Subject: Tracked robot chassis for our field crews

Hello,

We service pipelines, embankments and burnt-out industrial sites, and we build our own field equipment. We need a heavy tracked robot chassis: a remotely driven, battery-powered carrier on which we mount pumps, cameras or transport beds. We will build 40 a year.

It must carry 500 kg on its top. Up to 250 kg of that may stand on either the front or the rear half. Laden, it climbs a 30-degree slope and holds there with the power off. It climbs a 150 mm step and straddles a 150 mm stone. We want at least 3 km/h and about three hours of mixed work per charge. Our chargers and spares suit 48 V and two 3 kW drives, so please keep to those.

It works in rain, mud and dust, so IP54. It crosses lawns and customers' paving: no more than 30 kPa mean ground pressure laden, and no scarred surfaces. Instruments ride on it over rubble, so it can't be rigid. The emergency stop must not depend on software. Crews winch it out backwards, with 5 kN at each towing point, and change a track in the yard with hand tools.

Our trailers take 2,100 mm length, 1,450 mm width and 620 kg empty. The top must be no higher than 700 mm, for loading by hand.

We aim for a build cost of 25,000 euros each, with tooling spread over two years. Our workshop machines, cuts, folds, welds, prints, paints and assembles. Regular suppliers do castings, forgings, mouldings, extrusions, springs, heat treatment, plating and electronics.

Please send us a design that we can build from.

Regards,
Field Equipment Manager

---

**What the slope, the turn and the rubble demand**

I size everything at the trailer's limit: 620 kg empty and 1,120 kg laden, or 11.0 kN. On 30 degrees each track pulls 11.0 × 0.5 / 2 = 2.75 kN against gravity. Rolling resistance, taken as 5%, adds 0.24 kN. The belt's cords run at 101 mm radius on the sprocket, so each side needs about 301 N·m.

A turn on the spot scrubs the tracks sideways. With friction of 0.7, 1,248 mm of ground contact and tracks 1,120 mm apart, each track needs 0.7 × 11.0 × 1,248 / (4 × 1,120) = 2.1 kN. With rolling that is about 245 N·m, so the slope governs.

A wheel carries 0.92 kN laden and level. I rate it at 2.5 kN, and check the arms with one whole side, 5.5 kN, on one wheel. The rear arm is the worst, with about 170 MPa at its damper bolt against 355 for its steel.

**A hull between the tracks**

A body above the tracks would be simple. But the track tops are 491 mm up, and a 265 mm battery alone brings that to 756 mm, past the 700 mm limit. So the hull hangs between the tracks, 866 mm wide, with its top at 599 mm.

The tracks are 180 mm wide, which gives 11.0 kN / (2 × 1.248 × 0.18 m²) = 24 kPa. At 140 mm it would be 31 kPa, over the limit. Steel links would scar paving, so each track is natural rubber moulded round an endless aramid belt. Its mould is the one large tool that I accept.

**Fitting two drives across 858 mm**

Motors in line with the sprockets are the obvious layout. Each is 330 mm long with brake and encoder. Between the 12 mm drive pads that leaves (834 − 660) / 2 = 87 mm a side for a 25:1 reducer, which is too little at this torque. The motors therefore lie lengthwise on right-angle gearboxes.

A worm box at about 80% efficiency gives 14.3 × 25 × 0.8 = 286 N·m, short of 301. A helical-bevel box at 90% gives 322 N·m. It is rated 400 N·m continuous and 640 N·m for starts, against a peak of 580. At 2,300 rpm the track runs 92 × 0.635 m a minute, or 3.5 km/h. The 20 N·m brake holds 500 N·m at the sprocket, against 277 from gravity.

Peak pull is 580 / 0.101 = 5.7 kN, and the track's own tension adds about 1.3 kN. Together they act 50 mm outside the outer of two 6208 bearings that stand 71 mm apart, so that bearing takes 7.0 × 121 / 71 = 11.9 kN. Its static rating is about 18 kN. The housing is clamped to the hull, so the gearbox's own bearings are spared most of this load. The gearbox key bears 33.1 kN on 115 × 3 mm, or 96 MPa.

**Wheels that move under instruments**

Fixed wheels pass every stone to the payload, and rocking bogies share load without absorbing a blow. I use six trailing arms a side, each with a coil-over damper. The middle springs are 70 N/mm. The end arms also take track pull, so theirs are 250 N/mm.

Arms cantilevered from the hull would load its 4 mm side walls at twelve pivots. Instead each side has two 6 mm lattice plates, 72 mm apart, with the arms on pins held at both ends. Three 40 mm stubs carry this frame. Half the laden weight at 127 mm gives 5.5 × 127 / 3 = 233 N·m per stub, or 37 MPa at the hull.

All wheels are pairs of aluminium discs on live axles in sealed bearings. The drive lugs pass between the discs with 1 mm a side, so the discs also guide the track.

**Keeping the track on its teeth**

The front idler slides in the frame. A screw sets it, and a spring of about 1.3 kN lets it follow a slack track by up to 20 mm. In reverse the spring's guide meets the thrust bar after 1 mm and carries the pull. The twelve-tooth drum pushes the lugs at their roots, and slots let mud out.

**Sheet steel for forty a year**

The cost aim rules out patterns and press tools for the structure. Hull and frames are laser-cut, folded and welded. The belly blank weighs about 49 kg in 3 mm steel. In 5 mm aluminium it would save some 21 kg, which the trailer doesn't need, so steel wins on price. Folding puts the bends across one blank and leaves only side seams. Bearing and drive bores are finished after welding, because welding moves them.

Pins, axles and tubes are turned. The two nose grilles, with slots, posts and a sloping lamp seat, are printed in nylon.

**A top that opens and carries**

Five 40 mm box beams cross under the deck. With 250 kg on the two beams of one hatch, each sees 1,226 × 840 / 8 = 129 N·m, or about 32 MPa where its top wall is drilled for a hatch screw. Each lid has four aluminium ribs. At the rear they span 526 mm and see about 15 MPa when they share 250 kg evenly. The shallower front ribs span 393 mm and see about 25 MPa, against some 65 that welded 6063 keeps.

On 30 degrees a loose payload would slide, for 500 kg pulls 500 × 9.81 × 0.5 = 2.45 kN along the deck. So eight steel bosses with M12 threads stand beside the hatches, at the ends of four beams. The hardest case is the whole load on the four bosses nearest the middle, 488 mm apart, with its centre of mass 500 mm above them. Each then takes 2.45 / 4 = 0.61 kN of shear and, with no help from the load's weight, 2.45 × 500 / (2 × 488) = 1.26 kN of pull. Together that is 1.40 kN on 207 mm² of weld, or 7 MPa. I estimate 100 MPa in the 3 mm coaming if it holds the pull alone. The bosses are blind and welded all round, which keeps water out, and their tops are level with the hatches.

**Power, air and cables**

A 48 V, 120 Ah pack holds 5.8 kWh and sits ahead of the middle. Fans on the tail draw air through the grilles and a foam filter, past battery and drivers. I estimate 1.45 kW of losses at rated load. If all of it went into 200 m³/h of air, the rise would be 22 K.

The stop button drops a safety relay that disables both drivers and cuts the supply to the contactor's coil and the brakes, which then grip. A stop from the driving remote passes through the control board's software, so a separate safety-rated radio stop sits beside the relay, with its own aerial on the tail. Its two contacts are in series with the button's, and open on command or when its link is lost. Motors, sensors and lights are all fixed to the hull, so no cable crosses a moving joint. Cables run in grommets through the bulkheads and a post.

**Order of building and repair**

The tub is welded, bored and painted. Each side frame is built flat on the bench, slid on its stubs and held by three M20 bolts. Drives and sprockets follow, then tracks, electrics, deck and battery.

To change a track, the crew draws the idler back and removes eleven outer discs. The inner discs stay on.

**Check against the brief**

- **Payload, 500 kg, 250 on one half:** strength met by calculation for spread loads; a heavy foot on one lid rib needs a spreader. Mounting met by calculation on the 30-degree slope, with 7 MPa in the bosses' welds and about 100 MPa in the coaming, whose steel yields at 235, for a centre of mass up to 500 mm above the deck.
- **Slope:** torque not yet shown, 322 against 301 N·m. That 7% margin rests on the assumed gearbox efficiency and rolling resistance, so it is to be proved on the first machine. Before release the gearbox's maker must confirm at least 85%, or the ratio must rise. Holding met, 500 against 277 N·m. Grip and tipping to be tested.
- **Step, 150 mm:** to be tested. It meets a track run inclined at 46 degrees that reaches 243 mm high.
- **Stone, 150 mm:** met on level ground. The drain valves are 200 mm up, and about 169 mm if the hull sinks evenly until the first dampers bottom. Clearance while it pitches over rubble is to be tested.
- **Speed:** met, 3.5 km/h.
- **48 V and two 3 kW drives:** met.
- **Three hours:** to be tested. It allows an average of 1.9 kW.
- **IP54:** to be tested.
- **Ground pressure:** met, a mean of 24 kPa over the tracks' footprint. On hard paving only the tread blocks bear, so the pressure under them is higher.
- **Unscarred surfaces and ride:** to be tested. I estimate that every laden wheel keeps 23 mm of upward travel.
- **Emergency stop:** met by its circuit, both for the button on the tail and for the separate radio stop, and to be proved on the first machine. The driving remote's own stop passes through software, so it doesn't count as one.
- **Towing, 5 kN:** met at the eye, 5,000 / (24 × 8) = 26 MPa. Its weld and the 3 mm sheet behind it are to be tested.
- **Track change with hand tools:** to be tested. Drawing the idler back 30 mm frees about 52 mm of belt, and lifting the 18 mm lugs over the sprocket's outer disc takes about 18 × 2.2 = 40 mm of it. The spring extends 20 mm first, so 30 mm on the screw would move the idler only 10 mm. The crew's instructions therefore ask for 25 turns, which draw the thrust bar back 50 mm. The parts allow it, for the bar stands almost 60 mm from the jam nuts behind it.
- **Size:** met, 1,882 × 1,300 × 599 mm, and about 1,890 mm long with the idlers fully out.
- **Mass, 620 kg:** to be weighed. I specify 560 kg, from my tally of pieces.
- **Cost:** not costed. Before release, parts, labour and the track mould's share over 80 machines must be added up against 25,000 euros. Folded steel, bought drives and shared wheel parts serve it.

Some weak spots remain. The front hatch has 38 screws, so a battery change is slow. The grille slots total only about 6,800 mm², so airflow may fall to some 140 m³/h and the rise reach 31 K. This stays open: I must work out the battery's and drivers' temperatures at that flow, and enlarge the slots if they run too hot. In hard reverse I expect up to 24 mm of track slack, against about 40 mm for the lugs to jump. The hull shades both tail aerials toward the front, so the range ahead is to be measured, and the aerials must move higher if it is short. Once a lost link trips the separate radio stop, someone must walk to the reset button on the tail.

design.py (build123d, millimetres) builds the pieces and their assembly, and ends with product, the parts list, where each made piece names the folder of its shop programs. Its other words: bodies: what moves as one, the first standing still; joins: how the copies of a body hold; joints: a tree, each at 0 in the pose drawn; stops: copies that meet at the end of a range; loops: pins that close a linkage; couples: gears, screws, belts and cables; rolls: how it runs on the floor; springs: their two ends; cables: drawn only; order: each copy with the way it comes from, and how far; show: about six seconds of the product at work; along: threaded on before the wire is fixed; bends: pressed aside as the other moves; carries: the load of its use; yearly: how many are made in a year; spec: the ratings, loads, sizes and flows of such a product; drives: what moves each axis; tools: tool points with their payload; tolerances: datums, sizes and fits that matter, by piece. Part 1 of 4:

FILE: design.py
"""Heavy tracked robot chassis: 560 kg, 500 kg payload, two 3 kW drives. X across, nose toward -Y, left track at +X."""
import math

from build123d import *


def polar(origin, length, angle):
    return (origin[0] + length * math.cos(math.radians(angle)), origin[1] + length * math.sin(math.radians(angle)))


def heading(a, b):
    return math.degrees(math.atan2(b[1] - a[1], b[0] - a[0]))


def local(origin, angle, point):
    """A point of the side view as seen from a piece that lies at origin, turned by angle."""
    return polar((0, 0), math.dist(origin, point), heading(origin, point) - angle)


def run_normal(a, b):
    """Angle of the outward normal of the straight run from wheel a to wheel b, each (centre, diameter)."""
    return heading(a[0], b[0]) + math.degrees(math.acos((a[1] - b[1]) / 2 / math.dist(a[0], b[0])))


# ---------------------------------------------------------------- hull; side view places are (y, z)
HULL_X, SIDE_T, SKIN = 433, 4, 3
INSIDE_X = HULL_X - SIDE_T
# Cut edges that a hand meets are broken, or the piece is tumbled; the beak's thin facets by less, so that their seams stay shut. They are drawn square
EDGE_BREAK, BEAK_EDGE_BREAK = 0.3, 0.2
FRONT_Y, KNEE_Z, GLACIS, BELLY_Z, TOP_Z = -860, 392, 50, 210, 588
FLOOR_Z = BELLY_Z + SKIN
TAIL_TOP, TAIL_LEAN = (753, TOP_Z), 28
TAIL_TIP, TAIL_FOOT = polar(TAIL_TOP, 324, TAIL_LEAN - 90), (850, BELLY_Z)  # undercut of the tail
BELLY = [(FRONT_Y, TOP_Z), (FRONT_Y, KNEE_Z), (FRONT_Y + (KNEE_Z - BELLY_Z) / math.tan(math.radians(GLACIS)), BELLY_Z), TAIL_FOOT, TAIL_TIP, TAIL_TOP]
DECK_Y, DECK_LIP = (FRONT_Y + SKIN + 0.5, 748), 23
FIT_GAP = 0.5  # deck and bulkheads drop into the coated tub with this gap a side, which sealant fills
FIT_X = INSIDE_X - FIT_GAP
DECK = [(FIT_X, TOP_Z - DECK_LIP), (FIT_X, TOP_Z), (-FIT_X, TOP_Z), (-FIT_X, TOP_Z - DECK_LIP)]
BULKHEAD_SCREW_Y, BULKHEAD_SCREW_Z = (-594, -26), (551, 511, 300)
DECK_SCREWS = [(y, 576) for y in (*range(-648, 600, 100), BULKHEAD_SCREW_Y[0])]
BULKHEAD_Z, BULKHEAD_FLANGE, BULKHEAD_SET = (236, 562), 32, 18
BULKHEAD = [(-FIT_X, BULKHEAD_FLANGE), (-FIT_X, 0), (FIT_X, 0), (FIT_X, BULKHEAD_FLANGE)]
GROMMETS, GROMMET_HOLE, SMALL_GROMMET_HOLE = [(x, 510) for x in (-372, -95, 95)], 40, 14
CLINCH, RIVET_NUT = {4: (7.9, 2, 5.4), 6: (11, 4, 8.7)}, (9, 12)  # nuts in thin walls: across, high, hole; across, long
COAMING_Y = {"front": (FRONT_Y, -300), "rear": (50, 751)}
HATCH_Y, HATCH_W, HATCH_BORDER, HATCH_T = {"front": (-822, -345), "rear": (99, 709)}, 772, 37, 8
HATCH_PITCH, LID_LAP = 61, 3
LEDGE, GASKET_T = (24, 33), 4.5  # a hatch seats on its coaming, and squeezes the foam on the deck's ledge by a third
OPENING, LID_RIB, LID_RIB_PITCH, LID_RIBS = 42, {"front": (25, 25, 2), "rear": (30, 40, 2)}, 138, 4  # a ribbed lid lies on the deck, over a beam at each end
OPENING_Y = {end: (front + OPENING, back - OPENING) for end, (front, back) in HATCH_Y.items()}
COVER_T, COVER_RECESS, COVER_BORDER, COVER_SCREW_IN = 8, 5, 23, 11
GROOVE_IN, GROOVE_W, GROOVE_DEPTH, GROOVE_R, COVER_GASKET_T = 18, 6, 2, 8, 3  # for the foam under a cover, inside its screws
NOSE_COVER, NOSE_COVER_AT = (144, 93), (344, 451.5)
SIDE_COVER, SIDE_COVER_AT = (220, 130), (530, 492)
GUARD_T, GUARD_TOP, GUARD_FOOT = 8, 52, 233
BEAK_T, BEAK_TIP_Y, BEAK_CORNER = 2, -948, (229, -921)  # the beak's sizes are those of its inside
BEAK_X, BEAK_TOP, BEAK_TIP_Z, BEAK_SIDE_Z, CHIN_Z = 432, TOP_Z, (570, 490), 537, 451
GRILLE_DEPTH, GRILLE_RECESS, GRILLE_SLOTS, GRILLE_PITCH, GRILLE_SLOT = 16, 11, 19, 10.6, 4.5
GRILLE_POSTS, LIGHT, LIGHT_GROMMET = [(9, 530), (221, 550)], (204, 14, 2.5), (240, 527)
VENT, VENT_AT, BEAK_DRAIN = (170, 56), (115, 531), (50, 2)  # spray runs off the baffle, back through the vents and out of the beak
BAFFLE_Z, BAFFLE_Y, BAFFLE_WINDOW, FILTER_T = (503, 572), FRONT_Y + 21, (180, 50), 20  # the baffle presses the filter mat against the vents
BAFFLE = [(FRONT_Y + SKIN + 1, BAFFLE_Z[1]), (BAFFLE_Y, BAFFLE_Z[1]), (BAFFLE_Y, BAFFLE_Z[0]), (FRONT_Y + SKIN, BAFFLE_Z[0]), (FRONT_Y + SKIN, 475)]
BAFFLE_W, BAFFLE_T, BAFFLE_SCREWS = 410, 2, [(x, 486) for x in (-90, 0, 90)]
PANEL_HOLE, PANEL_DOWN, PANEL_SEAL, PANEL_LIFT = 22.5, 105, (26, 22, 1), 0.8  # each part squeezes a flat seal
PANEL_X = {"Aerial": -300, "Charging socket": -200, "Voltmeter": -130, "Reset button": -65, "Stop button": 0, "Stop aerial": 55, "Power switch": 100, "Isolator": 200, "Payload gland": 300}
PANEL_THREAD, PANEL_DEPTH = 16, {name: 40 for name in PANEL_X} | {"Isolator": SKIN + 45}  # how far each part reaches in, to where its cable starts
PANEL_DEPTH["Aerial"] = PANEL_DEPTH["Stop aerial"] = PANEL_THREAD  # the antenna lies in the plastic puck outside; only its threaded stud passes the wall
FAN, FAN_AT, FAN_HOLE, FAN_PITCH, HOOD, HOOD_MAT = (120, 38), (195, 115), 114, 105, (140, 34), 12
DRAINS = [(-300, -200), (0, -200), (300, -200), (0, 812)]
TOW_EYE, TOW_EYE_T = (84, 22, 20), 8  # foot, radius, hole
# Inner frame
TUBE, TUBE_WALL, BEAM, RAIL_H, PAD, PAD_T = 40, 3, 60, 20, 80, 12
PAD_X = INSIDE_X - PAD_T
DECK_BEAM_Y = [y for front, back in OPENING_Y.values() for y in (front - TUBE / 2, back + TUBE / 2)] + [(HATCH_Y["front"][1] + HATCH_Y["rear"][0]) / 2]
DECK_BEAM_L, BEAM_HOLE, RAIL_X, RAIL_Y = 840, 8, 200, (-690, 555)
PAYLOAD_X, PAYLOAD_BOSS = 404, (22, 51, 12, 30)  # across, long, thread, depth of its hole; it stands on the beam's lower wall and ends level with the hatches
PAYLOAD_AT = {end: [(s * PAYLOAD_X, y) for y in DECK_BEAM_Y[k:k + 2] for s in (1, -1)] for k, end in ((0, "front"), (2, "rear"))}
POST_L, RAIL_TOP, FLOOR_TIE_Y = 120, FLOOR_Z + RAIL_H, RAIL_Y[1] + TUBE / 2

# ---------------------------------------------------------------- track units; u runs outward from the middle of a track
TRACK_X, TRACK_W, CARCASS, TREAD_H, TREAD_ROWS = 560, 180, 32, 10, 56
TREAD_BLOCKS = [(4, 47, 8), (42, 85, -8)]  # from u, to u, stagger
TREAD_BASE, TREAD_TOP, TRACK_SQUEEZE = 25, 17, 0.5
LUGS, LUG = 75, [(1, 32, 108), (-8, 24, 104), (-18, 8, 100)]  # drive lugs (height, length, width), tapered so that they find wheels and teeth
CORD, CORD_BELT = 7, (164, 6)  # aramid cords between fabric plies, at the depth where track and sprocket both have a pitch of 52.9
ROAD_D, IDLER_D, ROLLER_D, APPROACH_D, SPROCKET_D = 144, 194, 114, 104, 188
ROAD_Z = TREAD_H + CARCASS + ROAD_D / 2
ROAD_WHEELS = [(y, ROAD_Z) for y in (-600, -325, -119, 137, 343, 648)]
IDLER, SPROCKET, ROLLERS = (-786, 340), (797, 299), [(-240, 392), (220, 386), (625, 357)]
RAMP = run_normal((ROAD_WHEELS[0], ROAD_D), (IDLER, IDLER_D))
APPROACH = polar(polar(ROAD_WHEELS[0], 129, RAMP - 90), (ROAD_D - APPROACH_D) / 2, RAMP)
LOOP = [(IDLER, IDLER_D), *((p, ROLLER_D) for p in ROLLERS), (SPROCKET, SPROCKET_D), (ROAD_WHEELS[-1], ROAD_D), (ROAD_WHEELS[0], ROAD_D)]
WHEEL_U, WHEEL_W, WEB, RIM, BOSS_D, BOSS_TOP = 55, 34, (10, 15), 5, 46, 18
WHEELS = {"road": (ROAD_D, 20, 6, 24, 43), "idler": (IDLER_D, 25, 7, 40, 57),  # diameter, bore, holes, their size, their radius
          "roller": (ROLLER_D, 20, 6, 14, 36), "approach": (APPROACH_D, 20, 6, 10, 33)}
RIM_STEP, HUB_NOSE = (5, 2), (6.5, 1)  # the wheel nuts clamp the aluminium noses, and are tightened to 80 N m
HUB_U, HUB_GAP, END_FLOAT = WHEEL_U + 4, 0.5, 0.4  # a disc's hub runs in the mouth of its tube, as a greased gap seal before the sealed bearing
BEARINGS = {"6004": (20, 42, 12, 27), "6205": (25, 52, 15, 33.6), "6208": (40, 80, 18, 54)}  # bore, outside, width, inner ring
PLATE_U, PLATE_T, ARM_U, ARM_T, ARM_W, ARM_BOSS, PIVOT_BOSS = 36, 6, 25, 8, 40, 60, 44
FACE_U, SLIP, PRESS = PLATE_U + PLATE_T, 0.05, 0.02
RING_PRESS = 0.01  # a shaft is k6 under the inner ring of a ball bearing
HUB_D, IDLER_HUB_D, PIVOT_TUBE_D, BUSH_D, SLEEVE_D, PIN_D, STUB_D, STUB_SEAT, CUT_PLAY = 48, 62, 32, 26, 22, 16, 40, 32, 0.4
ARM_REACH, PIVOT_Z = 188, 226
REAR_ARM_HOLE = (200, 6)  # from the pivot, across
ARM_WEB, ARM_WEBS_AT, NIPPLE_ANGLE = (70, 4), (75, 215), -120  # webs that brace the long rear arms in a skid turn, and the grease nipples
PIVOTS = [(-757, 273), *((y - ARM_REACH, PIVOT_Z) for y, _ in ROAD_WHEELS[1:5]), (378, 196)]
ARM_KINDS = ["Front", "Middle", "Middle", "Middle", "Middle", "Rear"]
ARM_ANGLES = [heading(p, w) for p, w in zip(PIVOTS, ROAD_WHEELS)]
TIES = [(y, z + 39) for y, z in PIVOTS[1:]]
STUBS, STUB_FLOAT, SPARE_HOLE, ROSETTE = [(-657, 276), (-90, 276), (617, 276)], 3, (555, 272), (390, 290)
# The end arms bear the track's pull as well, so their springs are stiffer; the fifth wheel stops short of the rear arm's pivot
DAMPER_L, DAMPER_KINDS = 190, ["End damper", "Damper", "Damper", "Damper", "Short damper", "End damper"]
SOFT_SPRING = dict(wire=7.5, outer=46, coils=8, free=141, seats=(27, 157))  # 70 N/mm; 75 long when solid, 103 at full bump, 140 at full droop
STIFF_SPRING = dict(wire=11, outer=55, coils=7, free=145, seats=(31, 171))  # 250 N/mm; 99 long when solid, 110 at full bump, 144 at full droop
DAMPERS = {"Damper": (10, 27, SOFT_SPRING), "Short damper": (10, 18, SOFT_SPRING), "End damper": (4, 30, STIFF_SPRING)}  # droop, bump, spring
DAMPER_ANGLES = [55, 72, 72, 72, 72, 86]
DAMPER_FEET = [polar(p, lever, a) for p, lever, a in zip(PIVOTS, (162, 116, 116, 116, 116, 150), ARM_ANGLES)]
DAMPER_HEADS = [polar(p, DAMPER_L, a) for p, a in zip(DAMPER_FEET, DAMPER_ANGLES)]
DAMPER_GUIDE = (75, 85)
EYE_PLAY = 0.5  # end play of a damper's eye between two plates: room for their coat and for the scatter of the widths
EYE_NECK = 10  # an eye's steel barrel carries the damper's force to this far from each plate, where a neck passes slide plates and stiffeners
STANDOFFS = [(y + a, z + b) for y, z in ROLLERS[:2] for a, b in ((-38, -65), (-9, -65), (-43, -41))] + [(488, 273)]
STIFFENERS = {"front": [(-614, 311), (-577, 302), (-555, 256), (-560, 227), (-600, 229)],
              "middle": [(46, 361), (66, 334), (51, 294), (92, 294), (79, 251), (104, 230)]}
# Tensioner: (a, b) from the idler, a along the slide
SLIDE_TILT, SLIDE_OUT, SLIDE_IN, SLIDE_U, SLIDE_T = -4, 32, 30, 29.4, 6
GUIDES, GUIDE_SLOT = [(203, 50), (226, 26), (200, 2)], 11
TENSION_B, THRUST_BAR, BLOCK_A, BLOCK_B = 26, (180, 200, 40), (276, 316), (-4, 56)
THRUST_A, THRUST_U = sum(THRUST_BAR[:2]) / 2, SLIDE_U - 0.5
# The screw moves the thrust bar, which pushes the slide with a spring of 1340 N: the idler follows a slack track by TAKE_UP.
# In reverse the spring's guide meets the bar after RECOIL, and carries the pull
# For a track change the screw draws the bar back by SLIDE_IN + TAKE_UP, for the spring extends first. The joints move bar and slide together, so they end at SLIDE_IN
TAKE_UP, RECOIL, SPRING_SEAT, SPRING_GUIDE = 20, 1, (40, 52, 44), (26, 3)
TENSION_SPRING = {"wire": 6, "outer": 40, "active_coils": 15, "free_length": 188, "fitted_length": THRUST_BAR[0] - SPRING_SEAT[1]}
SPRING_GUIDE_L = THRUST_BAR[0] - RECOIL - SPRING_SEAT[0]
BLOCK_SCREWS, LOCK_SCREW_L = [(307, 46), (286, TENSION_B), (307, 6)], 35  # the middle one outside bears on the tension screw and locks it


def on_slide(a, b):
    return polar(polar(IDLER, a, SLIDE_TILT), b, SLIDE_TILT + 90)


LATTICE = [on_slide(-40, -44), on_slide(-40, 48), on_slide(-28, 61), on_slide(243, 61), (-501, 358), (-499, 377), (-457, 377), (-456, 383),
           (-366, 383), (-365, 376), (560, 366), (650, 345), (662, 290), (656, 255), (640, 240), (590, 237), (525, 235), (467, 235), (430, 204),
           (386, 176), (358, 187), (341, 211), (-600, 211), (-640, 222), (-668, 234), (-715, 236), (-750, 248), (-775, 256)]
LATTICE_HOLES = {ROSETTE: 30, (-464, 286): 13}  # the round windows
LATTICE_WINDOWS = [
    [(-450, 377), (-372, 376), (-375, 306), (-451, 310)], [(-618, 256), (-601, 276), (-582, 279), (-581, 243), (-593, 240)],
    [(-475, 235), (-446, 261), (-440, 235)], [(-441, 269), (-429, 276), (-407, 254), (-407, 235), (-424, 235)],
    [(-423, 286), (-394, 285), (-400, 265)], [(-396, 235), (-385, 273), (-364, 270), (-364, 235)],
    [(-330, 351), (-306, 351), (-307, 319), (-323, 332)], [(-339, 315), (-314, 291), (-339, 277)],
    [(-341, 235), (-341, 257), (-322, 273), (-321, 250), (-328, 235)], [(-287, 296), (-270, 297), (-251, 283), (-266, 272)],
    [(-264, 311), (-229, 311), (-242, 294)], [(-248, 251), (-232, 271), (-188, 235), (-227, 234)],
    [(-223, 280), (-201, 302), (-191, 296), (-199, 260)], [(-188, 250), (-181, 283), (-157, 276), (-157, 243)],
    [(-191, 314), (-156, 313), (-157, 289), (-185, 301)], [(-117, 331), (-103, 349), (-89, 349), (-95, 313)],
    [(-76, 349), (-51, 349), (-51, 323), (-80, 317)], [(-29, 349), (-6, 349), (-9, 320), (-29, 323)],
    [(7, 349), (32, 349), (32, 314), (25, 303), (4, 316)], [(-134, 312), (-116, 304), (-120, 281), (-134, 268)],
    [(-126, 256), (-114, 259), (-108, 244), (-114, 234), (-127, 234)], [(-29, 309), (-7, 308), (10, 295), (0, 282), (-29, 294)],
    [(-13, 234), (10, 257), (15, 234)], [(17, 268), (29, 277), (44, 249), (44, 234), (27, 234)],
    [(35, 281), (44, 285), (70, 250), (72, 234), (57, 234)], [(89, 324), (112, 325), (132, 310), (127, 304), (100, 306)],
    [(133, 348), (159, 348), (165, 321), (184, 304), (166, 303)], [(118, 280), (142, 280), (141, 251), (134, 238)],
    [(192, 280), (233, 280), (212, 258)], [(224, 235), (270, 280), (284, 280), (284, 235)],
    [(306, 280), (325, 280), (330, 256), (346, 235), (306, 235)], [(231, 311), (247, 319), (256, 311), (255, 303), (235, 303)],
    [(443, 338), (472, 338), (481, 296), (460, 275), (455, 309)], [(482, 338), (517, 338), (491, 306)],
    [(506, 293), (526, 307), (528, 282)], [(561, 335), (580, 335), (591, 311), (577, 311)], [(-518, 328), (-503, 335), (-503, 319)]]

# ---------------------------------------------------------------- drives, by x
SPROCKET_U, SPROCKET_T, TEETH, SPOKES, DRUM_CIRCLE = WHEEL_U, 8, 12, 6, 130
DRUM_D, DRUM_BORE, TOOTH_TIP_R, DRUM_THREAD = 186, 114, 4, 21
GAP_W, GAP_AT, GAP_FLANK = 17, 77, 24  # a gap's root circle and its flanks, which lie along the lugs', 1.2 clear
DRUM_WEB, MUD_SLOT = 24, (30, 17.5)  # beside the web the gaps have no floor: mud passes through, and out of the windows
HUB_SCREWS, HUB_CIRCLE, HUB_NECK, FLANGE_D, FLANGE_T, FLANGE_BOLTS, FLANGE_CIRCLE = 6, 72, 56, 166, 14, 8, 130
DRIVE_BORE, PILOT_D, PILOT_L = 110, 109.95, 3.5  # housing and gearbox, both f7, centre in one H7 bore, cut through side and pad after welding
ORING_GROOVE = (75, 78.6, 1.9)  # the O-ring lies outside the bolts
INNER_BEARING_X, OUTER_BEARING_X, SEAL_X, SEAL_W, SEAL_D = 430, 501, 520.5, 8, 50
CIRCLIP, CIRCLIP_GROOVE = (46.3, 37.5, 1.75), (INNER_BEARING_X - 2.15, 1.85)  # DIN 471 for a 40 shaft; the quill floats on its key
DISC_X = TRACK_X + SPROCKET_U
GEARBOX_W, GEARBOX_R, GEARBOX_L, QUILL_OUT, QUILL_BORE, RATIO = 140, 75, 187, 5, 35, 25
MOTOR_X, MOTOR_FRAME, MOTOR_L, MOTOR_CIRCLE, MOTOR_SHAFT, BRAKE_L, ENCODER_L = PAD_X - GEARBOX_W / 2, 130, 240, 145, 22, 55, 35
QUILL_X = (PAD_X - GEARBOX_W - QUILL_OUT, PAD_X + QUILL_OUT)
KEYS = {"gearbox": (10, 8, 125, 5, QUILL_BORE, 348), "sprocket": (12, 8, 80, 5, 40, 574)}  # DIN 6885 A: width, height, length, depth in the shaft, shaft, x
KEY_SIDES = [("gearbox", 1), ("sprocket", 1), ("sprocket", -1)]

# ---------------------------------------------------------------- electrics, by (x, y)
BATTERY, BATTERY_Y, BATTERY_FOOT = (620, 210, 265), -496, (680, 5)  # it lifts straight out of the front hatch
BATTERY_SCREWS, BATTERY_POLES, POLE = [(x, y) for x in (-326, 326) for y in (-75, 75)], {"plus": (95, 60), "minus": (-95, 60)}, (28, 18)
BATTERY_TRAY = [(-BATTERY[1] / 2 - 7, 32), (-BATTERY[1] / 2 - 7, 0), (BATTERY[1] / 2 + 7, 0), (BATTERY[1] / 2 + 7, 32)]
CABLE_POST = [(FLOOR_TIE_Y - 18, 497), (FLOOR_TIE_Y - 18, RAIL_TOP), (FLOOR_TIE_Y + 18, RAIL_TOP)]
CABLE_POST_W, CABLE_EYES, CABLE_POST_SCREWS = 116, [(28, 467), (-28, 467), (0, 420)], [(s * 35, FLOOR_TIE_Y + 3) for s in (1, -1)]
TRAY_W, TRAY_T, CONTROL_Y, DRIVER_Y = 480, 6, (40, 295), (305, 545)
TRAY_TOP = RAIL_TOP + TRAY_T
UNITS = {  # case, places, screw holes in its 4 mm base, terminals on top (x, y, size)
    "Motor driver": ((140, 190, 62), [(90, 425), (-90, 425)], [(x, y) for x in (-55, 55) for y in (-104, 104)],
                     {"plus": (-40, -80, 16), "minus": (0, -80, 16), "enable": (24, -80, 10), "bus": (45, -80, 12),
                      "U": (-50, 80, 16), "V": (-20, 80, 16), "W": (10, 80, 16), "encoder": (48, 80, 14)}),
    "Fuse": ((90, 40, 40), [(125, 72)], [(-54, 0), (54, 0)], {"in": (-30, 0, 18), "out": (30, 0, 18)}),
    "Charge fuse": ((24, 56, 22), [(226, 125)], [(0, -37), (0, 37)], {"in": (0, -16, 10), "out": (0, 16, 10)}),
    "Fuse block": ((40, 70, 32), [(45, 190)], [(0, -44), (0, 44)], {"feed": (10, 0, 14), "converter": (-10, -22, 7), "precharge": (-10, 0, 7), "voltmeter": (-10, 22, 7)}),
    "Contactor": ((66, 66, 72), [(125, 170)], [(-42, 0), (42, 0)], {"in": (0, -17, 18), "out": (0, 17, 18), "coil": (-22, 0, 9), "feedback": (22, 0, 9)}),
    "Safety relay": ((23, 100, 95), [(-172, 179)], [(0, -59), (0, 59)],
                     {name: (0, 16 * k - 40, 9) for k, name in enumerate(("feedback", "board", "stop", "reset", "left", "right"))}),
    "Brake chopper": ((64, 130, 55), [(202, 425)], [(x, y) for x in (-26, 26) for y in (-74, 74)], {"plus": (16, -50, 16), "minus": (-16, -50, 16), "warning": (0, 0, 9), "first": (-16, 50, 16), "second": (16, 50, 16)}),
    "Brake resistor": ((360, 60, 30), [(0, 680), (0, 765)], [(-190, 0), (190, 0)], {"lead": (165, 0, 14)}),
    "Radio stop": ((44, 100, 40), [(-212, 170)], [(-12, -57), (-12, 57)], {"button": (0, -30, 9), "relay": (0, 0, 9), "aerial": (0, 30, 7)}),
    "Precharge resistor": ((50, 16, 16), [(70, 114)], [(-34, 0), (34, 0)], {"in": (-18, 0, 6), "out": (18, 0, 6)}),
    "Converter": ((100, 64, 35), [(-100, 80)], [(-59, 0), (59, 0)], {"plus": (36, -18, 9), "minus": (12, -18, 9), "enable": (-12, -18, 9), "out": (-36, -18, 12), "fans": (36, 14, 12)}),
    "Receiver": ((46, 28, 16), [(2, 72)], [(0, -23), (0, 23)], {"aerial": (14, 0, 7), "out": (-12, 0, 9)})}
TERMINAL_H, MOTOR_BOX = 8, (76, 26, 60, 195)  # the motor's box: three sizes, and how far from the flange
FLOOR_STANDOFF, POLE_FUSE, BRANCH_FUSE = (7.1, 5, 12), (10, 26, 26), (8, 20, 25)  # across, thread, high; the fuses: thread, across, high
RESISTOR_Z = BELLY_Z + FLOOR_STANDOFF[2]
BOARD_PLUGS = {"supply": (-60, -40), "stop": (-42, -40), "left brake": (-24, -40), "right brake": (-12, -40), "coil": (14, -40), "left light": (28, -40),
               "right light": (40, -40), "precharge": (58, -40), "receiver": (-50, 40), "left bus": (25, 40), "right bus": (45, 40), "chopper": (60, 40)}
BOARD, BOARD_AT, BOARD_HOLES, BOARD_LIFT = (160, 100, 1.6), (-70, 180), [(x, y) for x in (-75, 0, 75) for y in (-45, 45)], 14
PLUG_PITCH, PRECHARGE_PITCH = 2.5, 5  # JST XH for the lights, JST NV for the precharge
BRAKE_PLUG_MOUTH = (1.5, 0, 8.5)  # Micro-Fit 3.0, from its first pin; the brake's lead ends there
BUSBAR, BUSBARS_AT, INSULATOR_H, BUSBAR_FEET, BUSBAR_STUDS = (160, 25, 8), [(95, 268), (-95, 268)], 25, (-68, 68), (-44, -22, 0, 22, 44)
FUSED_STUDS = [("plus", k) for k in (0, 3, 4)]  # both drivers and the chopper


# ================================================================ sections
def bent_section(path, t):
    """Section of a sheet that lies to the left of path, bent with an inner radius of t."""
    turns = [(heading(b, c) - heading(a, b) + 180) % 360 - 180 for a, b, c in zip(path, path[1:], path[2:])]
    ways = [heading(path[0], path[1])] + [heading(a, b) + turn / 2 for a, b, turn in zip(path, path[1:], turns)] + [heading(path[-2], path[-1])]
    other = [polar(p, t / math.cos(math.radians(turn / 2)), way + 90) for p, way, turn in zip(path, ways, [0, *turns, 0])]
    with BuildSketch() as section:
        Polygon(*path, *other[::-1], align=None)
        for p, q, turn in zip(path[1:], other[1:], turns):
            fillet(section.vertices().sort_by_distance((*p, 0))[0], 2 * t if turn > 0 else t)
            fillet(section.vertices().sort_by_distance((*q, 0))[0], t if turn > 0 else 2 * t)
    return section.sketch


def contour(start, steps, edge, sign):
    """Corners (r, z) of a run of (diameter, end) steps; every corner that stands out is broken."""
    points, z = [], start
    for k, (d, end) in enumerate(steps):
        r = d / 2
        rise, fall = (min(edge, sign * (r - steps[n][0] / 2)) if 0 <= n < len(steps) else edge for n in (k - 1, k + 1))
        points += [(r - sign * rise, z), (r, z + edge)] if d and rise > 0 else [(r, z)]
        points += [(r, end - edge), (r - sign * fall, end)] if d and fall > 0 else [(r, end)]
        z = end
    return [p for p, before in zip(points, [None, *points]) if not before or math.dist(p, before) > 1e-6]


def half_section(start, outside, inside=None, edge=0.5):
    """Half section of a turned piece; a step of diameter 0 inside is solid."""
    points = contour(start, outside, edge, 1) + contour(start, inside or [(0, outside[-1][1])], edge, -1)[::-1]
    with BuildSketch(Plane.XZ) as section:
        Polygon(*points, align=None)
    return section.sketch


def rounded(points, radius):
    with BuildSketch() as outline:
        Polygon(*(points if sum(a[0] * b[1] - a[1] * b[0] for a, b in zip(points, [*points[1:], points[0]])) > 0 else points[::-1]), align=None)
        fillet(outline.vertices(), radius)
    return outline.sketch


def circles(points, d, mode=Mode.SUBTRACT):
    with Locations(*points):
        Circle(d / 2, mode=mode)


def ring_of(count, diameter, first=0):
    return [polar((0, 0), diameter / 2, first + k * 360 / count) for k in range(count)]


def turned(profile):
    with BuildPart() as piece:
        revolve(half_section(*profile), Axis.Z)
    return piece.part


UP = (Align.CENTER, Align.CENTER, Align.MIN)
DOWN = (Align.CENTER, Align.CENTER, Align.MAX)
FRONT_WALL = Plane((0, FRONT_Y, 0), x_dir=(1, 0, 0), z_dir=(0, -1, 0))
GLACIS_FACE = Plane((0, FRONT_Y, KNEE_Z), x_dir=(1, 0, 0), z_dir=(0, *polar((0, 0), 1, -90 - GLACIS)))
TAIL_FACE = Plane((0, *polar(TAIL_TOP, PANEL_DOWN, TAIL_LEAN - 90)), x_dir=(1, 0, 0), z_dir=(0, *polar((0, 0), 1, TAIL_LEAN)))


# ================================================================ hull
def cover_screws(size, at=(0, 0)):
    return [(at[0] + i * (size[0] / 2 - COVER_SCREW_IN), at[1] + j * (size[1] / 2 - COVER_SCREW_IN)) for i in (-1, 0, 1) for j in (-1, 1)]


def both_sides(points):
    return [(s * x, z) for s in (1, -1) for x, z in points]


FRONT_NUTS = both_sides(cover_screws(NOSE_COVER, NOSE_COVER_AT)) + BAFFLE_SCREWS
FAN_SCREWS = both_sides([(FAN_PITCH / 2, s * FAN_PITCH / 2) for s in (1, -1)])


def make_belly():
    with BuildPart() as belly:
        extrude(Plane.YZ * bent_section(BELLY, SKIN), INSIDE_X, both=True)
        with BuildSketch(FRONT_WALL):
            with Locations(*both_sides([VENT_AT])):
                RectangleRounded(*VENT, 8)
            with Locations(*both_sides([NOSE_COVER_AT])):  # openings for optional lamps
                RectangleRounded(NOSE_COVER[0] - 2 * COVER_BORDER, NOSE_COVER[1] - 2 * COVER_BORDER, 8)
            circles(FRONT_NUTS, CLINCH[4][2], Mode.ADD)
            circles(both_sides(GRILLE_POSTS), 4.8, Mode.ADD)
            circles(both_sides([LIGHT_GROMMET]), SMALL_GROMMET_HOLE, Mode.ADD)
        extrude(amount=-SKIN, mode=Mode.SUBTRACT)
        with BuildSketch(TAIL_FACE):
            circles([(x, 0) for x in PANEL_X.values()], PANEL_HOLE, Mode.ADD)
            with Locations(*both_sides([FAN_AT])):
                Circle(FAN_HOLE / 2)
                circles(FAN_SCREWS, 4.5, Mode.ADD)
        extrude(amount=-SKIN, mode=Mode.SUBTRACT)
        with BuildSketch(Plane.XY.offset(BELLY_Z)):
            circles(DRAINS, SMALL_GROMMET_HOLE, Mode.ADD)
            circles(unit_screws(["Brake resistor"]), FLOOR_STANDOFF[0], Mode.ADD)
        extrude(amount=SKIN, mode=Mode.SUBTRACT)
    return belly.part


def drive_holes(bore):
    circles(STUBS[2:], STUB_D + CUT_PLAY)
    circles([SPROCKET], bore)
    circles([polar(SPROCKET, FLANGE_CIRCLE / 2, (k + 0.5) * 360 / FLANGE_BOLTS) for k in range(FLANGE_BOLTS)], 11)


def make_hull_side(bore=DRIVE_BORE):
    with BuildPart() as side:
        with BuildSketch() as outline:
            Polygon(*BELLY, align=None)
            fillet(outline.vertices().sort_by(Axis.Y)[:4], 2 * SKIN)
            circles(STUBS[:2], STUB_D + CUT_PLAY)
            drive_holes(bore)
            circles(DECK_SCREWS + [(y, z) for y in BULKHEAD_SCREW_Y for z in BULKHEAD_SCREW_Z], 6.6)
            circles(cover_screws(SIDE_COVER, SIDE_COVER_AT), 4)
            with Locations(SIDE_COVER_AT):  # hand hole to the motor's plugs
                RectangleRounded(SIDE_COVER[0] - 2 * COVER_BORDER, SIDE_COVER[1] - 2 * COVER_BORDER, 10, mode=Mode.SUBTRACT)
        extrude(amount=SIDE_T)
    return side.part


def make_stub_pad():
    with BuildPart() as pad:
        with BuildSketch():
            RectangleRounded(PAD, PAD, 6)
            Circle((STUB_D + CUT_PLAY) / 2, mode=Mode.SUBTRACT)
        extrude(amount=PAD_T)
    return pad.part


def make_drive_pad(bore=DRIVE_BORE):
    y, z = SPROCKET
    with BuildPart() as pad:
        with BuildSketch():
            add(rounded([(RAIL_Y[1] - 10, FLOOR_Z), (y + 40, FLOOR_Z), (y + 86, z - 5), (y + 86, z + 25), (y + 40, z + 105), (RAIL_Y[1] - 10, z + 105)], 8))
            drive_holes(bore)
            add(rounded([(580, z + 35), (y - 110, z + 35), (y - 85, z + 80), (580, z + 80)], 12), mode=Mode.SUBTRACT)
        extrude(amount=PAD_T)
    return pad.part


def make_tow_eye():
    foot, radius, hole = TOW_EYE
    with BuildPart() as eye:
        with BuildSketch():
            Trapezoid(foot, 1.5 * radius, 55, align=(Align.CENTER, Align.MIN))
            circles([(0, radius + 1)], 2 * radius, Mode.ADD)
            circles([(0, radius + 1)], hole)
        extrude(amount=TOW_EYE_T)
    return eye.part


def box_section(w, h, wall, length):
    with BuildPart() as tube:
        with BuildSketch():
            RectangleRounded(w, h, 2 * wall)
            RectangleRounded(w - 2 * wall, h - 2 * wall, wall, mode=Mode.SUBTRACT)
        extrude(amount=length / 2, both=True)
    return tube.part


SECTIONS = {"Cross beam": (BEAM, BEAM, TUBE_WALL, 2 * PAD_X), "Deck beam": (TUBE, TUBE, TUBE_WALL, DECK_BEAM_L), "Post": (TUBE, TUBE, TUBE_WALL, POST_L),
            "Floor tie": (TUBE, RAIL_H, TUBE_WALL, 2 * PAD_X), "Floor rail": (TUBE, RAIL_H, TUBE_WALL, RAIL_Y[1] - RAIL_Y[0]),
            **{f"{end.title()} lid rib": (*LID_RIB[end], back - front - 4) for end, (front, back) in OPENING_Y.items()}}
TRAY_SCREW_Y = {"control": (CONTROL_Y[0] + 15, CONTROL_Y[1] - 15), "driver": (DRIVER_Y[0] + 15, DRIVER_Y[1] - 15)}


def make_cross_beam():
    return box_section(*SECTIONS["Cross beam"])


def make_deck_beam():
    """Drilled to clear the hatch screws, and for the payload bosses."""
    with BuildPart() as beam:
        add(box_section(*SECTIONS["Deck beam"]))
        with Locations(*[Plane((y - DECK_BEAM_Y[0], TUBE / 2, x), z_dir=(0, 1, 0)) for x, y in hatch_screws("front") if y < OPENING_Y["front"][0]]):
            Cylinder(BEAM_HOLE / 2, TUBE_WALL, align=DOWN, mode=Mode.SUBTRACT)
        with Locations(*[Plane((0, TUBE / 2, s * PAYLOAD_X), z_dir=(0, 1, 0)) for s in (1, -1)]):
            Cylinder((PAYLOAD_BOSS[0] + CUT_PLAY) / 2, TUBE_WALL, align=DOWN, mode=Mode.SUBTRACT)
    return beam.part


def make_front_lid_rib():
    return box_section(*SECTIONS["Front lid rib"])


def make_rear_lid_rib():
    return box_section(*SECTIONS["Rear lid rib"])


def make_post():
    return box_section(*SECTIONS["Post"])


def make_floor_tie():
    with BuildPart() as tie:
        add(box_section(*SECTIONS["Floor tie"]))
        with Locations(*[Plane((y - FLOOR_TIE_Y, RAIL_H / 2, x), z_dir=(0, 1, 0)) for x, y in CABLE_POST_SCREWS]):
            Cylinder(RIVET_NUT[0] / 2, TUBE_WALL, align=DOWN, mode=Mode.SUBTRACT)
    return tie.part


def make_floor_rail():
    with BuildPart() as rail:
        add(box_section(*SECTIONS["Floor rail"]))
        with Locations(*[Plane((0, RAIL_H / 2, sum(RAIL_Y) / 2 - y), z_dir=(0, 1, 0)) for pair in TRAY_SCREW_Y.values() for y in pair]):
            Cylinder(RIVET_NUT[0] / 2, TUBE_WALL, align=DOWN, mode=Mode.SUBTRACT)
    return rail.part


STUB = (PAD_X - TRACK_X, [(STUB_D, -FACE_U), (STUB_SEAT, FACE_U - 1)], [(0, -4), (20, FACE_U - 6), (21, FACE_U - 1)])


def make_frame_stub():
    return turned(STUB)


def make_nose_guard():
    half = [(335, -GUARD_FOOT), (317, -GUARD_TOP)]
    inner = [(286, -96), (302, -223), (146, -223), (140, -182)]
    with BuildPart() as guard:
        with BuildSketch() as outline:
            Polygon(*half, *[(-x, v) for x, v in half[::-1]], align=None)
            fillet(outline.vertices().group_by(Axis.Y)[-1], 40)
            add(rounded(inner + [(-x, v) for x, v in inner[::-1]], 4), mode=Mode.SUBTRACT)
        extrude(amount=GUARD_T)
    return guard.part


def brow_point(x, y):
    return Vector(x, y, BEAK_TOP + (BEAK_TIP_Z[0] - BEAK_TOP) * (y - FRONT_Y) / (BEAK_TIP_Y - FRONT_Y))


def chin_point(x, y):
    return Vector(x, y, CHIN_Z + (BEAK_SIDE_Z - CHIN_Z) * x / BEAK_X + (BEAK_TIP_Z[1] - CHIN_Z) * (y - FRONT_Y) / (BEAK_TIP_Y - FRONT_Y))


BEAK_PLAN = [(0, BEAK_TIP_Y), BEAK_CORNER, (BEAK_X, FRONT_Y)]
FACETS = {  # corners, anticlockwise from outside
    "Brow": [brow_point(*p) for p in BEAK_PLAN] + [brow_point(-x, y) for x, y in BEAK_PLAN[:0:-1]],
    "Cheek": [chin_point(*BEAK_PLAN[1]), chin_point(*BEAK_PLAN[2]), brow_point(*BEAK_PLAN[2]), brow_point(*BEAK_PLAN[1])],
    "Chin": [chin_point(0, FRONT_Y)] + [chin_point(*p) for p in BEAK_PLAN[::-1]]}


def plane_through(corners):
    a, b, c = corners[:3]
    return Plane(a, x_dir=b - a, z_dir=(b - a).cross(c - b))


def facet(name):
    plane = plane_through(FACETS[name])
    with BuildPart() as plate:
        with BuildSketch():
            Polygon(*[tuple(plane.to_local_coords(p))[:2] for p in FACETS[name]], align=None)
            if name == "Chin":
                Rectangle(BEAK_DRAIN[0], 2 * BEAK_DRAIN[1], mode=Mode.SUBTRACT)
        extrude(amount=BEAK_T)
    return plate.part


def make_brow():
    return facet("Brow")


def make_cheek():
    return facet("Cheek")


def make_chin():
    return facet("Chin")


def grille_corners(sides, low, high, depth):
    """An outline on the grille's face, set in from its edges and sunk by depth."""
    plan = [(x, BEAK_TIP_Y + (BEAK_CORNER[1] - BEAK_TIP_Y) * x / BEAK_CORNER[0]) for x in (sides[0], BEAK_CORNER[0] - sides[1])]
    return [chin_point(*p) + (0, depth, low) for p in plan] + [brow_point(*p) + (0, depth, -high) for p in plan[::-1]]


GRILLE_MOUTH, GRILLE_FLOOR = grille_corners((4, 4), 3, 3, 0), grille_corners((13, 11), 13, 9, GRILLE_RECESS)
SILL = plane_through([GRILLE_MOUTH[0], GRILLE_MOUTH[1], GRILLE_FLOOR[1]])
LIGHT_SEAT = Plane(sum([*GRILLE_MOUTH[:2], *GRILLE_FLOOR[:2]], Vector()) / 4, x_dir=SILL.x_dir, z_dir=SILL.z_dir)
LIGHT_LEAD = LIGHT_SEAT.from_local_coords((70, 0, 0))


def make_left_grille():
    face = lambda corners: Face(Wire.make_polygon(corners))
    with BuildPart() as grille:
        extrude(face(grille_corners((0.2, 0.3), 0.3, 0.3, 0)), GRILLE_DEPTH, dir=(0, 1, 0))
        loft([face(GRILLE_MOUTH), face(GRILLE_FLOOR)], ruled=True, mode=Mode.SUBTRACT)
        for k in range(GRILLE_SLOTS):
            x = 17.5 + k * GRILLE_PITCH
            extrude(face(grille_corners((x, BEAK_CORNER[0] - x - GRILLE_SLOT), 15, 11, 1)), GRILLE_DEPTH, dir=(0, 1, 0), mode=Mode.SUBTRACT)
        with Locations(FRONT_WALL):
            for x, z in GRILLE_POSTS:
                with Locations((x, z)):
                    Cylinder(5.5, FRONT_Y - grille_corners((x, 0), 0, 0, GRILLE_DEPTH - 2)[0].Y, align=UP)
                    Cylinder(1.65, 16, align=UP, mode=Mode.SUBTRACT)
        with Locations(Plane(LIGHT_LEAD, z_dir=(0, 1, 0))):
            Cylinder(2.5, 2 * GRILLE_DEPTH, mode=Mode.SUBTRACT)
    return grille.part


def make_right_grille():
    with BuildPart() as grille:
        add(mirror(make_left_grille(), Plane.YZ, mode=Mode.PRIVATE))
    return grille.part


def make_baffle():
    with BuildPart() as baffle:
        extrude(Plane.YZ * bent_section(BAFFLE, BAFFLE_T), BAFFLE_W / 2, both=True)
        with BuildSketch(FRONT_WALL):
            circles(BAFFLE_SCREWS, 4.5, Mode.ADD)
            with Locations(*both_sides([(BAFFLE_W / 4, sum(BAFFLE_Z) / 2)])):
                RectangleRounded(*BAFFLE_WINDOW, 6)
        extrude(amount=FRONT_Y - BAFFLE_Y - BAFFLE_T, mode=Mode.SUBTRACT)
    return baffle.part


def make_baffle_end():
    (floor, top), front = BAFFLE_Z, FRONT_Y + SKIN
    with BuildPart() as end:
        with BuildSketch():
            with Locations((front, floor - BAFFLE_T)):
                Rectangle(BAFFLE_Y + BAFFLE_T - front, top - floor + 2 * BAFFLE_T, align=Align.MIN)
        extrude(amount=BAFFLE_T)
    return end.part


def make_filter_mat():
    """Open-cell filter foam, 60 pores an inch"""
    with BuildPart() as mat:
        Box(BAFFLE_W, BAFFLE_Z[1] - BAFFLE_Z[0], FILTER_T, align=UP)
        with Locations((0, sum(BAFFLE_Z) / 2 - GRILLE_POSTS[0][1])):  # clears the grilles' middle screws
            Hole(GRILLE_POSTS[0][0] + 6)
    return mat.part


def make_bulkhead():
    low, high = BULKHEAD_Z
    with BuildPart() as bulkhead:
        extrude(Plane.XY.offset(low) * bent_section(BULKHEAD, SKIN), high - low)
        with BuildSketch(Plane.XZ):
            circles(GROMMETS, GROMMET_HOLE, Mode.ADD)
            with Locations(*[(x, low + 128) for x in (-265, 0, 265)]):
                RectangleRounded(230, 190, 30)
        extrude(amount=-SKIN, mode=Mode.SUBTRACT)
        with BuildSketch(Plane.YZ):
            circles([(BULKHEAD_SET, z) for z in BULKHEAD_SCREW_Z], CLINCH[6][2], Mode.ADD)
        extrude(amount=INSIDE_X, both=True, mode=Mode.SUBTRACT)
    return bulkhead.part


def hatch_screws(end):
    front, back = HATCH_Y[end][0] + HATCH_BORDER / 2, HATCH_Y[end][1] - HATCH_BORDER / 2
    x = (HATCH_W - HATCH_BORDER) / 2
    across, along = round(2 * x / HATCH_PITCH), round((back - front) / HATCH_PITCH)
    return [(x * (2 * k / across - 1), y) for y in (front, back) for k in range(across + 1)] + [(s * x, front + (back - front) * k / along) for s in (1, -1) for k in range(1, along)]


def hatch_outline(end, inset, mode=Mode.ADD):
    with Locations((0, sum(HATCH_Y[end]) / 2)):
        RectangleRounded(HATCH_W - 2 * inset, HATCH_Y[end][1] - HATCH_Y[end][0] - 2 * inset, 2, mode=mode)


def make_deck():
    with BuildPart() as deck:
        extrude(Plane.XZ.offset(-DECK_Y[1]) * bent_section(DECK, SKIN), DECK_Y[1] - DECK_Y[0], dir=(0, -1, 0))
        with BuildSketch(Plane.XY.offset(TOP_Z)):
            for end in HATCH_Y:
                hatch_outline(end, OPENING)
                circles(hatch_screws(end), 5, Mode.ADD)
                circles(PAYLOAD_AT[end], PAYLOAD_BOSS[0] + CUT_PLAY, Mode.ADD)
        extrude(amount=-SKIN, mode=Mode.SUBTRACT)
        with BuildSketch(Plane.YZ):
            circles(DECK_SCREWS, CLINCH[6][2], Mode.ADD)
        extrude(amount=INSIDE_X, both=True, mode=Mode.SUBTRACT)
    return deck.part


def coaming(end):
    with BuildPart() as plate:
        with BuildSketch():
            with Locations((0, sum(COAMING_Y[end]) / 2)):
                Rectangle(2 * HULL_X, COAMING_Y[end][1] - COAMING_Y[end][0])
            hatch_outline(end, LEDGE[0], Mode.SUBTRACT)
            circles(hatch_screws(end), 5)  # tapped in one with the deck
            circles(PAYLOAD_AT[end], PAYLOAD_BOSS[0] + CUT_PLAY)
        extrude(amount=SKIN)
    return plate.part


def hatch_frame(end):
    with BuildPart() as frame:
        with BuildSketch():
            hatch_outline(end, 0)
            hatch_outline(end, HATCH_BORDER, Mode.SUBTRACT)
        extrude(amount=HATCH_T)
        with Locations(*[(x, y, HATCH_T) for x, y in hatch_screws(end)]):
            CounterSinkHole(2.75, 5.6, counter_sink_angle=90)
    return frame.part


def hatch_lid(end):
    with BuildPart() as lid:
        with BuildSketch():
            hatch_outline(end, HATCH_BORDER - LID_LAP)
        extrude(amount=SKIN)
    return lid.part


def hatch_gasket(end):
    with BuildPart() as gasket:
        with BuildSketch():
            hatch_outline(end, LEDGE[0] + 0.5)
            hatch_outline(end, LEDGE[1] - 0.5, Mode.SUBTRACT)
        extrude(amount=GASKET_T)
    return gasket.part


def make_front_coaming():
    return coaming("front")


def make_rear_coaming():
    return coaming("rear")


def make_payload_boss():
    """Blind, so that no water passes its thread."""
    d, length, hole, depth = PAYLOAD_BOSS
    return turned((0, [(d, length)], [(0, length - depth), (hole, length)]))


def make_front_hatch_frame():
    return hatch_frame("front")


def make_rear_hatch_frame():
    return hatch_frame("rear")


def make_front_lid():
    return hatch_lid("front")


def make_rear_lid():
    return hatch_lid("rear")


def make_front_gasket():
    return hatch_gasket("front")


def make_rear_gasket():
    return hatch_gasket("rear")


RECESS_R = 4  # corners of the covers' recesses rounded for the cutter


def cover_groove(size, width):
    with BuildSketch() as band:
        for way, mode in ((1, Mode.ADD), (-1, Mode.SUBTRACT)):
            RectangleRounded(*[side - 2 * GROOVE_IN + way * width for side in size], GROOVE_R + way * width / 2, mode=mode)
    return band.sketch


def cover(size):
    with BuildPart() as plate:
        Box(*size, COVER_T, align=UP)
        with BuildSketch(Plane.XY.offset(COVER_T)):
            RectangleRounded(size[0] - 2 * COVER_BORDER, size[1] - 2 * COVER_BORDER, RECESS_R)
        extrude(amount=-COVER_RECESS, mode=Mode.SUBTRACT)
        extrude(cover_groove(size, GROOVE_W), GROOVE_DEPTH, mode=Mode.SUBTRACT)
        with Locations(*[(x, y, COVER_T) for x, y in cover_screws(size)]):
            CounterSinkHole(2.25, 4.5, counter_sink_angle=90)
    return plate.part


def cover_gasket(size):
    with BuildPart() as gasket:
        extrude(cover_groove(size, GROOVE_W - 1), COVER_GASKET_T)
    return gasket.part


def make_nose_cover_gasket():
    return cover_gasket(NOSE_COVER)


def make_side_cover_gasket():
    return cover_gasket(SIDE_COVER)


def make_nose_cover():
    return cover(NOSE_COVER)


def make_side_cover():
    return cover(SIDE_COVER)


# ================================================================ side frames
def slide_slot(a0, a1, b, width):
    with Locations(on_slide((a0 + a1) / 2, b)):
        SlotCenterToCenter(a1 - a0, width, rotation=SLIDE_TILT, mode=Mode.SUBTRACT)


def petals(centre, count, inner, outer, rib, first):
    """Windows between two circles, parted by straight ribs."""
    with BuildSketch() as windows:
        with Locations(centre):
            Circle(outer)
            Circle(inner, mode=Mode.SUBTRACT)
            with PolarLocations(outer, count, first):
                Rectangle(2 * outer, rib, mode=Mode.SUBTRACT)
        fillet(windows.vertices(), 1.5)
    return windows.sketch


def make_lattice_plate():
    with BuildPart() as plate:
        with BuildSketch():
            add(rounded(LATTICE, 2))
            circles(ROLLERS, HUB_D + 16, Mode.ADD)
            circles(PIVOTS[-1:], 44, Mode.ADD)
            circles([SPARE_HOLE], 90, Mode.ADD)
            slide_slot(-80, SLIDE_IN - 0.5, 0, IDLER_HUB_D + 1)
            for a, b in GUIDES:
                slide_slot(a - SLIDE_OUT + 0.5, a + SLIDE_IN, b, GUIDE_SLOT)
            for window in LATTICE_WINDOWS:
                add(rounded(window, 2), mode=Mode.SUBTRACT)
            add(petals(ROSETTE, 8, 24, 44, 10, 0), mode=Mode.SUBTRACT)
            add(petals(SPARE_HOLE, 4, 20, 26, 12, 0), mode=Mode.SUBTRACT)
            for place, d in LATTICE_HOLES.items():
                circles([place], d)
            circles(ROLLERS, HUB_D + CUT_PLAY)
            circles(STUBS[1:2], STUB_SEAT + CUT_PLAY)
            with Locations(*STUBS[::2]):  # the end stubs float lengthwise, for the welded hull's tolerance
                SlotCenterToCenter(STUB_FLOAT, STUB_SEAT + CUT_PLAY, mode=Mode.SUBTRACT)
            circles(PIVOTS + TIES + [SPARE_HOLE], PIN_D + CUT_PLAY)
            circles(DAMPER_HEADS, 10.5)
            circles(STANDOFFS + STIFFENERS["front"] + STIFFENERS["middle"] + [on_slide(*p) for p in BLOCK_SCREWS], 6.6)
        extrude(amount=PLATE_T)
    return plate.part

def stiffener(which):
    """A rib behind the outer lattice plate, beside a damper."""
    screws = STIFFENERS[which]
    with BuildPart() as rib:
        with BuildSketch():
            for a, b in zip(screws, screws[1:]):
                with Locations(((a[0] + b[0]) / 2, (a[1] + b[1]) / 2)):
                    SlotCenterToCenter(math.dist(a, b), 18, rotation=heading(a, b))
            circles(screws, 6)
        extrude(amount=PLATE_T)
    return rib.part


def make_front_stiffener():
    return stiffener("front")


def make_middle_stiffener():
    return stiffener("middle")


CAP, PIN_TIP, PIN_EDGE = [(24, FACE_U + 3), (30, FACE_U + 9)], 9.5, 1  # heads pass 4 behind the wheels, and tips 3.5
CAPPED_PIN = (-FACE_U - PIN_TIP, [(PIN_D, FACE_U), *CAP], None, PIN_EDGE)
CAP_PLUG = (PLATE_U - PIN_TIP, [(PIN_D, FACE_U), *CAP], None, PIN_EDGE)
FRAME_BOLT = (FACE_U - 36, [(20, FACE_U), (STUB_D, FACE_U + 3), (48, FACE_U + 10)])
SLEEVE = (-PLATE_U, [(SLEEVE_D - 0.12, PLATE_U)], [(PIN_D + 0.25, PLATE_U)])
STUB_SPACER = (-PLATE_U, [(45, PLATE_U)], [(STUB_SEAT + STUB_FLOAT + 1, PLATE_U)])  # welded to the outer plate in a jig, clear of the stub
STANDOFF = (-PLATE_U, [(12, PLATE_U)], [(6, 14 - PLATE_U), (0, PLATE_U - 14), (6, PLATE_U)])
PIN_THREAD = 12  # the pins work in shear, so a thin nut serves
SPANNER_HOLES = {30: 4, 48: 6}  # by the size of the head


def capped(profile):
    """A pin with a round head that a pin spanner holds."""
    d, top = profile[1][-1]
    with BuildPart() as pin:
        revolve(half_section(*profile), Axis.Z)
        with Locations(*[(s * 0.27 * d, 0, top) for s in (1, -1)]):
            Hole(SPANNER_HOLES[d] / 2, SPANNER_HOLES[d] + 1)
    return pin.part


def make_capped_pin():
    return capped(CAPPED_PIN)


def make_cap_plug():
    return capped(CAP_PLUG)


def make_frame_bolt():
    return capped(FRAME_BOLT)


def make_sleeve():
    return turned(SLEEVE)


def make_stub_spacer():
    return turned(STUB_SPACER)


def make_standoff():
    return turned(STANDOFF)


def arm_plate(k):
    """The arm of road wheel k, along X from its pivot."""
    hubs = [local(PIVOTS[k], ARM_ANGLES[k], p) for p in [ROAD_WHEELS[k]] + [APPROACH] * (k == 0)]
    with BuildPart() as arm:
        with BuildSketch() as outline:
            with Locations((hubs[0][0] / 2, 0)):
                SlotCenterToCenter(hubs[0][0], ARM_W)
            circles(hubs, ARM_BOSS, Mode.ADD)
            Circle(PIVOT_BOSS / 2)
            fillet([v for v in outline.vertices() if v.X > 1 and abs(abs(v.Y) - ARM_W / 2) < 0.01], 20)
            circles(hubs, HUB_D + CUT_PLAY)
            Circle((PIVOT_TUBE_D + CUT_PLAY) / 2, mode=Mode.SUBTRACT)
            circles([local(PIVOTS[k], ARM_ANGLES[k], DAMPER_FEET[k])], 10.5)
            if ARM_KINDS[k] == "Rear":
                circles([(REAR_ARM_HOLE[0], 0)], REAR_ARM_HOLE[1])
        extrude(amount=ARM_T)
    return arm.part


def make_front_arm_plate():
    return arm_plate(0)


def make_middle_arm_plate():
    return arm_plate(1)


def make_rear_arm_plate():
    return arm_plate(5)


def make_arm_web():
    with BuildPart() as web:
        Box(ARM_WEB[0], 2 * ARM_U, ARM_WEB[1], align=UP)
    return web.part


def housing(d, collar, half, bearing):
    """A tube with a collar between two plates. The inner bearing's seat (N7) locates the axle; in the outer one (G7, and deeper) the bearing floats."""
    _, outside, width, _ = BEARINGS[bearing]
    return (-HUB_U, [(d, -half), (collar, half), (d, HUB_U)], [(outside - PRESS, width - WHEEL_U), (outside - 5, WHEEL_U - width - END_FLOAT), (outside + PRESS, HUB_U)])


AXLE_THREAD = TRACK_W / 2 - WHEEL_U - BOSS_TOP + 1.5


def axle(bearing):
    """Bearing seats k6, slip fits for the discs, and both ends threaded M16 x 1.5."""
    bore, _, width, _ = BEARINGS[bearing]
    tight, seat, end = bore + RING_PRESS, WHEEL_U + BOSS_TOP - 4, TRACK_W / 2
    return (-end, [(16, -seat), (bore - SLIP, -WHEEL_U), (tight, width - WHEEL_U), (bore + 5, WHEEL_U - width), (tight, WHEEL_U), (bore - SLIP, seat), (16, end)])


ARM_OUT = ARM_U + ARM_T
HUB_TUBE, ROLLER_HOUSING = housing(HUB_D, HUB_D + 2, ARM_U, "6004"), housing(HUB_D, HUB_D + 6, PLATE_U, "6004")
IDLER_HOUSING = housing(IDLER_HUB_D, IDLER_HUB_D + 3, SLIDE_U, "6205")
WHEEL_AXLE, IDLER_AXLE = axle("6004"), axle("6205")
PIVOT_TUBE = (-ARM_OUT, [(PIVOT_TUBE_D, -ARM_U), (PIVOT_TUBE_D + 3, ARM_U), (PIVOT_TUBE_D, ARM_OUT)], [(BUSH_D, ARM_OUT)])
NIPPLE_SEAT = Plane.YZ.offset(PIVOT_TUBE[1][1][0] / 2)
BUSH = (ARM_OUT - 20, [(BUSH_D + 0.07, ARM_OUT), (34, PLATE_U - 0.2)], [(SLEEVE_D, PLATE_U - 0.2)])


def make_hub_tube():
    return turned(HUB_TUBE)


def make_roller_housing():
    return turned(ROLLER_HOUSING)


def make_idler_housing():
    return turned(IDLER_HOUSING)


def make_wheel_axle():
    return turned(WHEEL_AXLE)


def make_idler_axle():
    return turned(IDLER_AXLE)


def make_pivot_tube():
    with BuildPart() as tube:
        revolve(half_section(*PIVOT_TUBE), Axis.Z)
        with Locations(NIPPLE_SEAT):
            Hole(3, 8)
    return tube.part


def make_bush():
    return turned(BUSH)


def wheel_blank(kind):
    d, bore = WHEELS[kind][:2]
    return (0, [(d, WHEEL_W)], [(bore, WHEEL_W)])


def wheel_dishes(kind):
    """The rings that are sunk into a disc: (inner radius, outer radius, floor), for its outer and its inner side."""
    d, bore = WHEELS[kind][:2]
    rim, hub = d / 2 - RIM, next(outside for inside, outside, *_ in BEARINGS.values() if inside == bore) / 2 - HUB_GAP
    return ([(0, rim, BOSS_TOP), (BOSS_D / 2, rim, WEB[1] + RIM_STEP[1]), (BOSS_D / 2, rim - RIM_STEP[0], WEB[1])],
            [((bore + HUB_NOSE[0]) / 2, rim, HUB_NOSE[1]), (hub, rim, WEB[0])])


def wheel(kind):
    _, _, count, hole, radius = WHEELS[kind]
    with BuildPart() as disc:
        revolve(half_section(*wheel_blank(kind)), Axis.Z)
        for dishes, way in zip(wheel_dishes(kind), (1, -1)):
            for inner, outer, floor in dishes:
                with BuildSketch(Plane.XY.offset(floor)):
                    Circle(outer)
                    if inner:
                        Circle(inner, mode=Mode.SUBTRACT)
                extrude(amount=way * WHEEL_W, mode=Mode.SUBTRACT)
        with PolarLocations(radius, count):
            Hole(hole / 2)
    return disc.part


def make_road_wheel():
    return wheel("road")


def make_idler_wheel():
    return wheel("idler")


def make_return_roller():
    return wheel("roller")


def make_approach_wheel():
    return wheel("approach")


def make_slide_plate():
    with BuildPart() as plate:
        with BuildSketch():
            add(rounded([(0, -36), (120, -6), (209, -6), (236, 18), (236, 34), (214, 59), (150, 59), (40, 54), (0, 36)], 6))
            Circle(IDLER_HUB_D / 2 + 7)
            Circle((IDLER_HUB_D + CUT_PLAY) / 2, mode=Mode.SUBTRACT)
            circles(GUIDES, 6)
            with Locations((THRUST_A + TAKE_UP / 2 - 1.5, TENSION_B)):  # the thrust bar's screws run here, and draw the slide back
                SlotCenterToCenter(TAKE_UP + 2, GUIDE_SLOT, mode=Mode.SUBTRACT)
        extrude(amount=SLIDE_T)
    return plate.part


def make_thrust_bar():
    """The tension screw's nut"""
    with BuildPart() as bar:
        Box(THRUST_BAR[1] - THRUST_BAR[0], THRUST_BAR[2], 2 * THRUST_U)
        Cylinder(8, 100, rotation=(0, 90, 0), mode=Mode.SUBTRACT)
        with Locations(*[(0, 0, s * THRUST_U) for s in (1, -1)]):
            Hole(3, 10)
    return bar.part


def make_spring_seat():
    with BuildPart() as seat:
        with BuildSketch():
            Rectangle(2 * SLIDE_U, SPRING_SEAT[2])
            Circle((SPRING_GUIDE[0] + CUT_PLAY) / 2, mode=Mode.SUBTRACT)
        extrude(amount=SPRING_SEAT[1] - SPRING_SEAT[0])
    return seat.part


def make_spring_guide():
    d, wall = SPRING_GUIDE
    with BuildPart() as guide:
        Cylinder(d / 2, SPRING_GUIDE_L)
        Hole(d / 2 - wall)
    return guide.part


def make_tension_spring():
    return make_ring(TENSION_SPRING["outer"], TENSION_SPRING["outer"] - 2 * TENSION_SPRING["wire"], TENSION_SPRING["fitted_length"])


BLOCK_MIDDLE = (sum(BLOCK_A) / 2, TENSION_B)
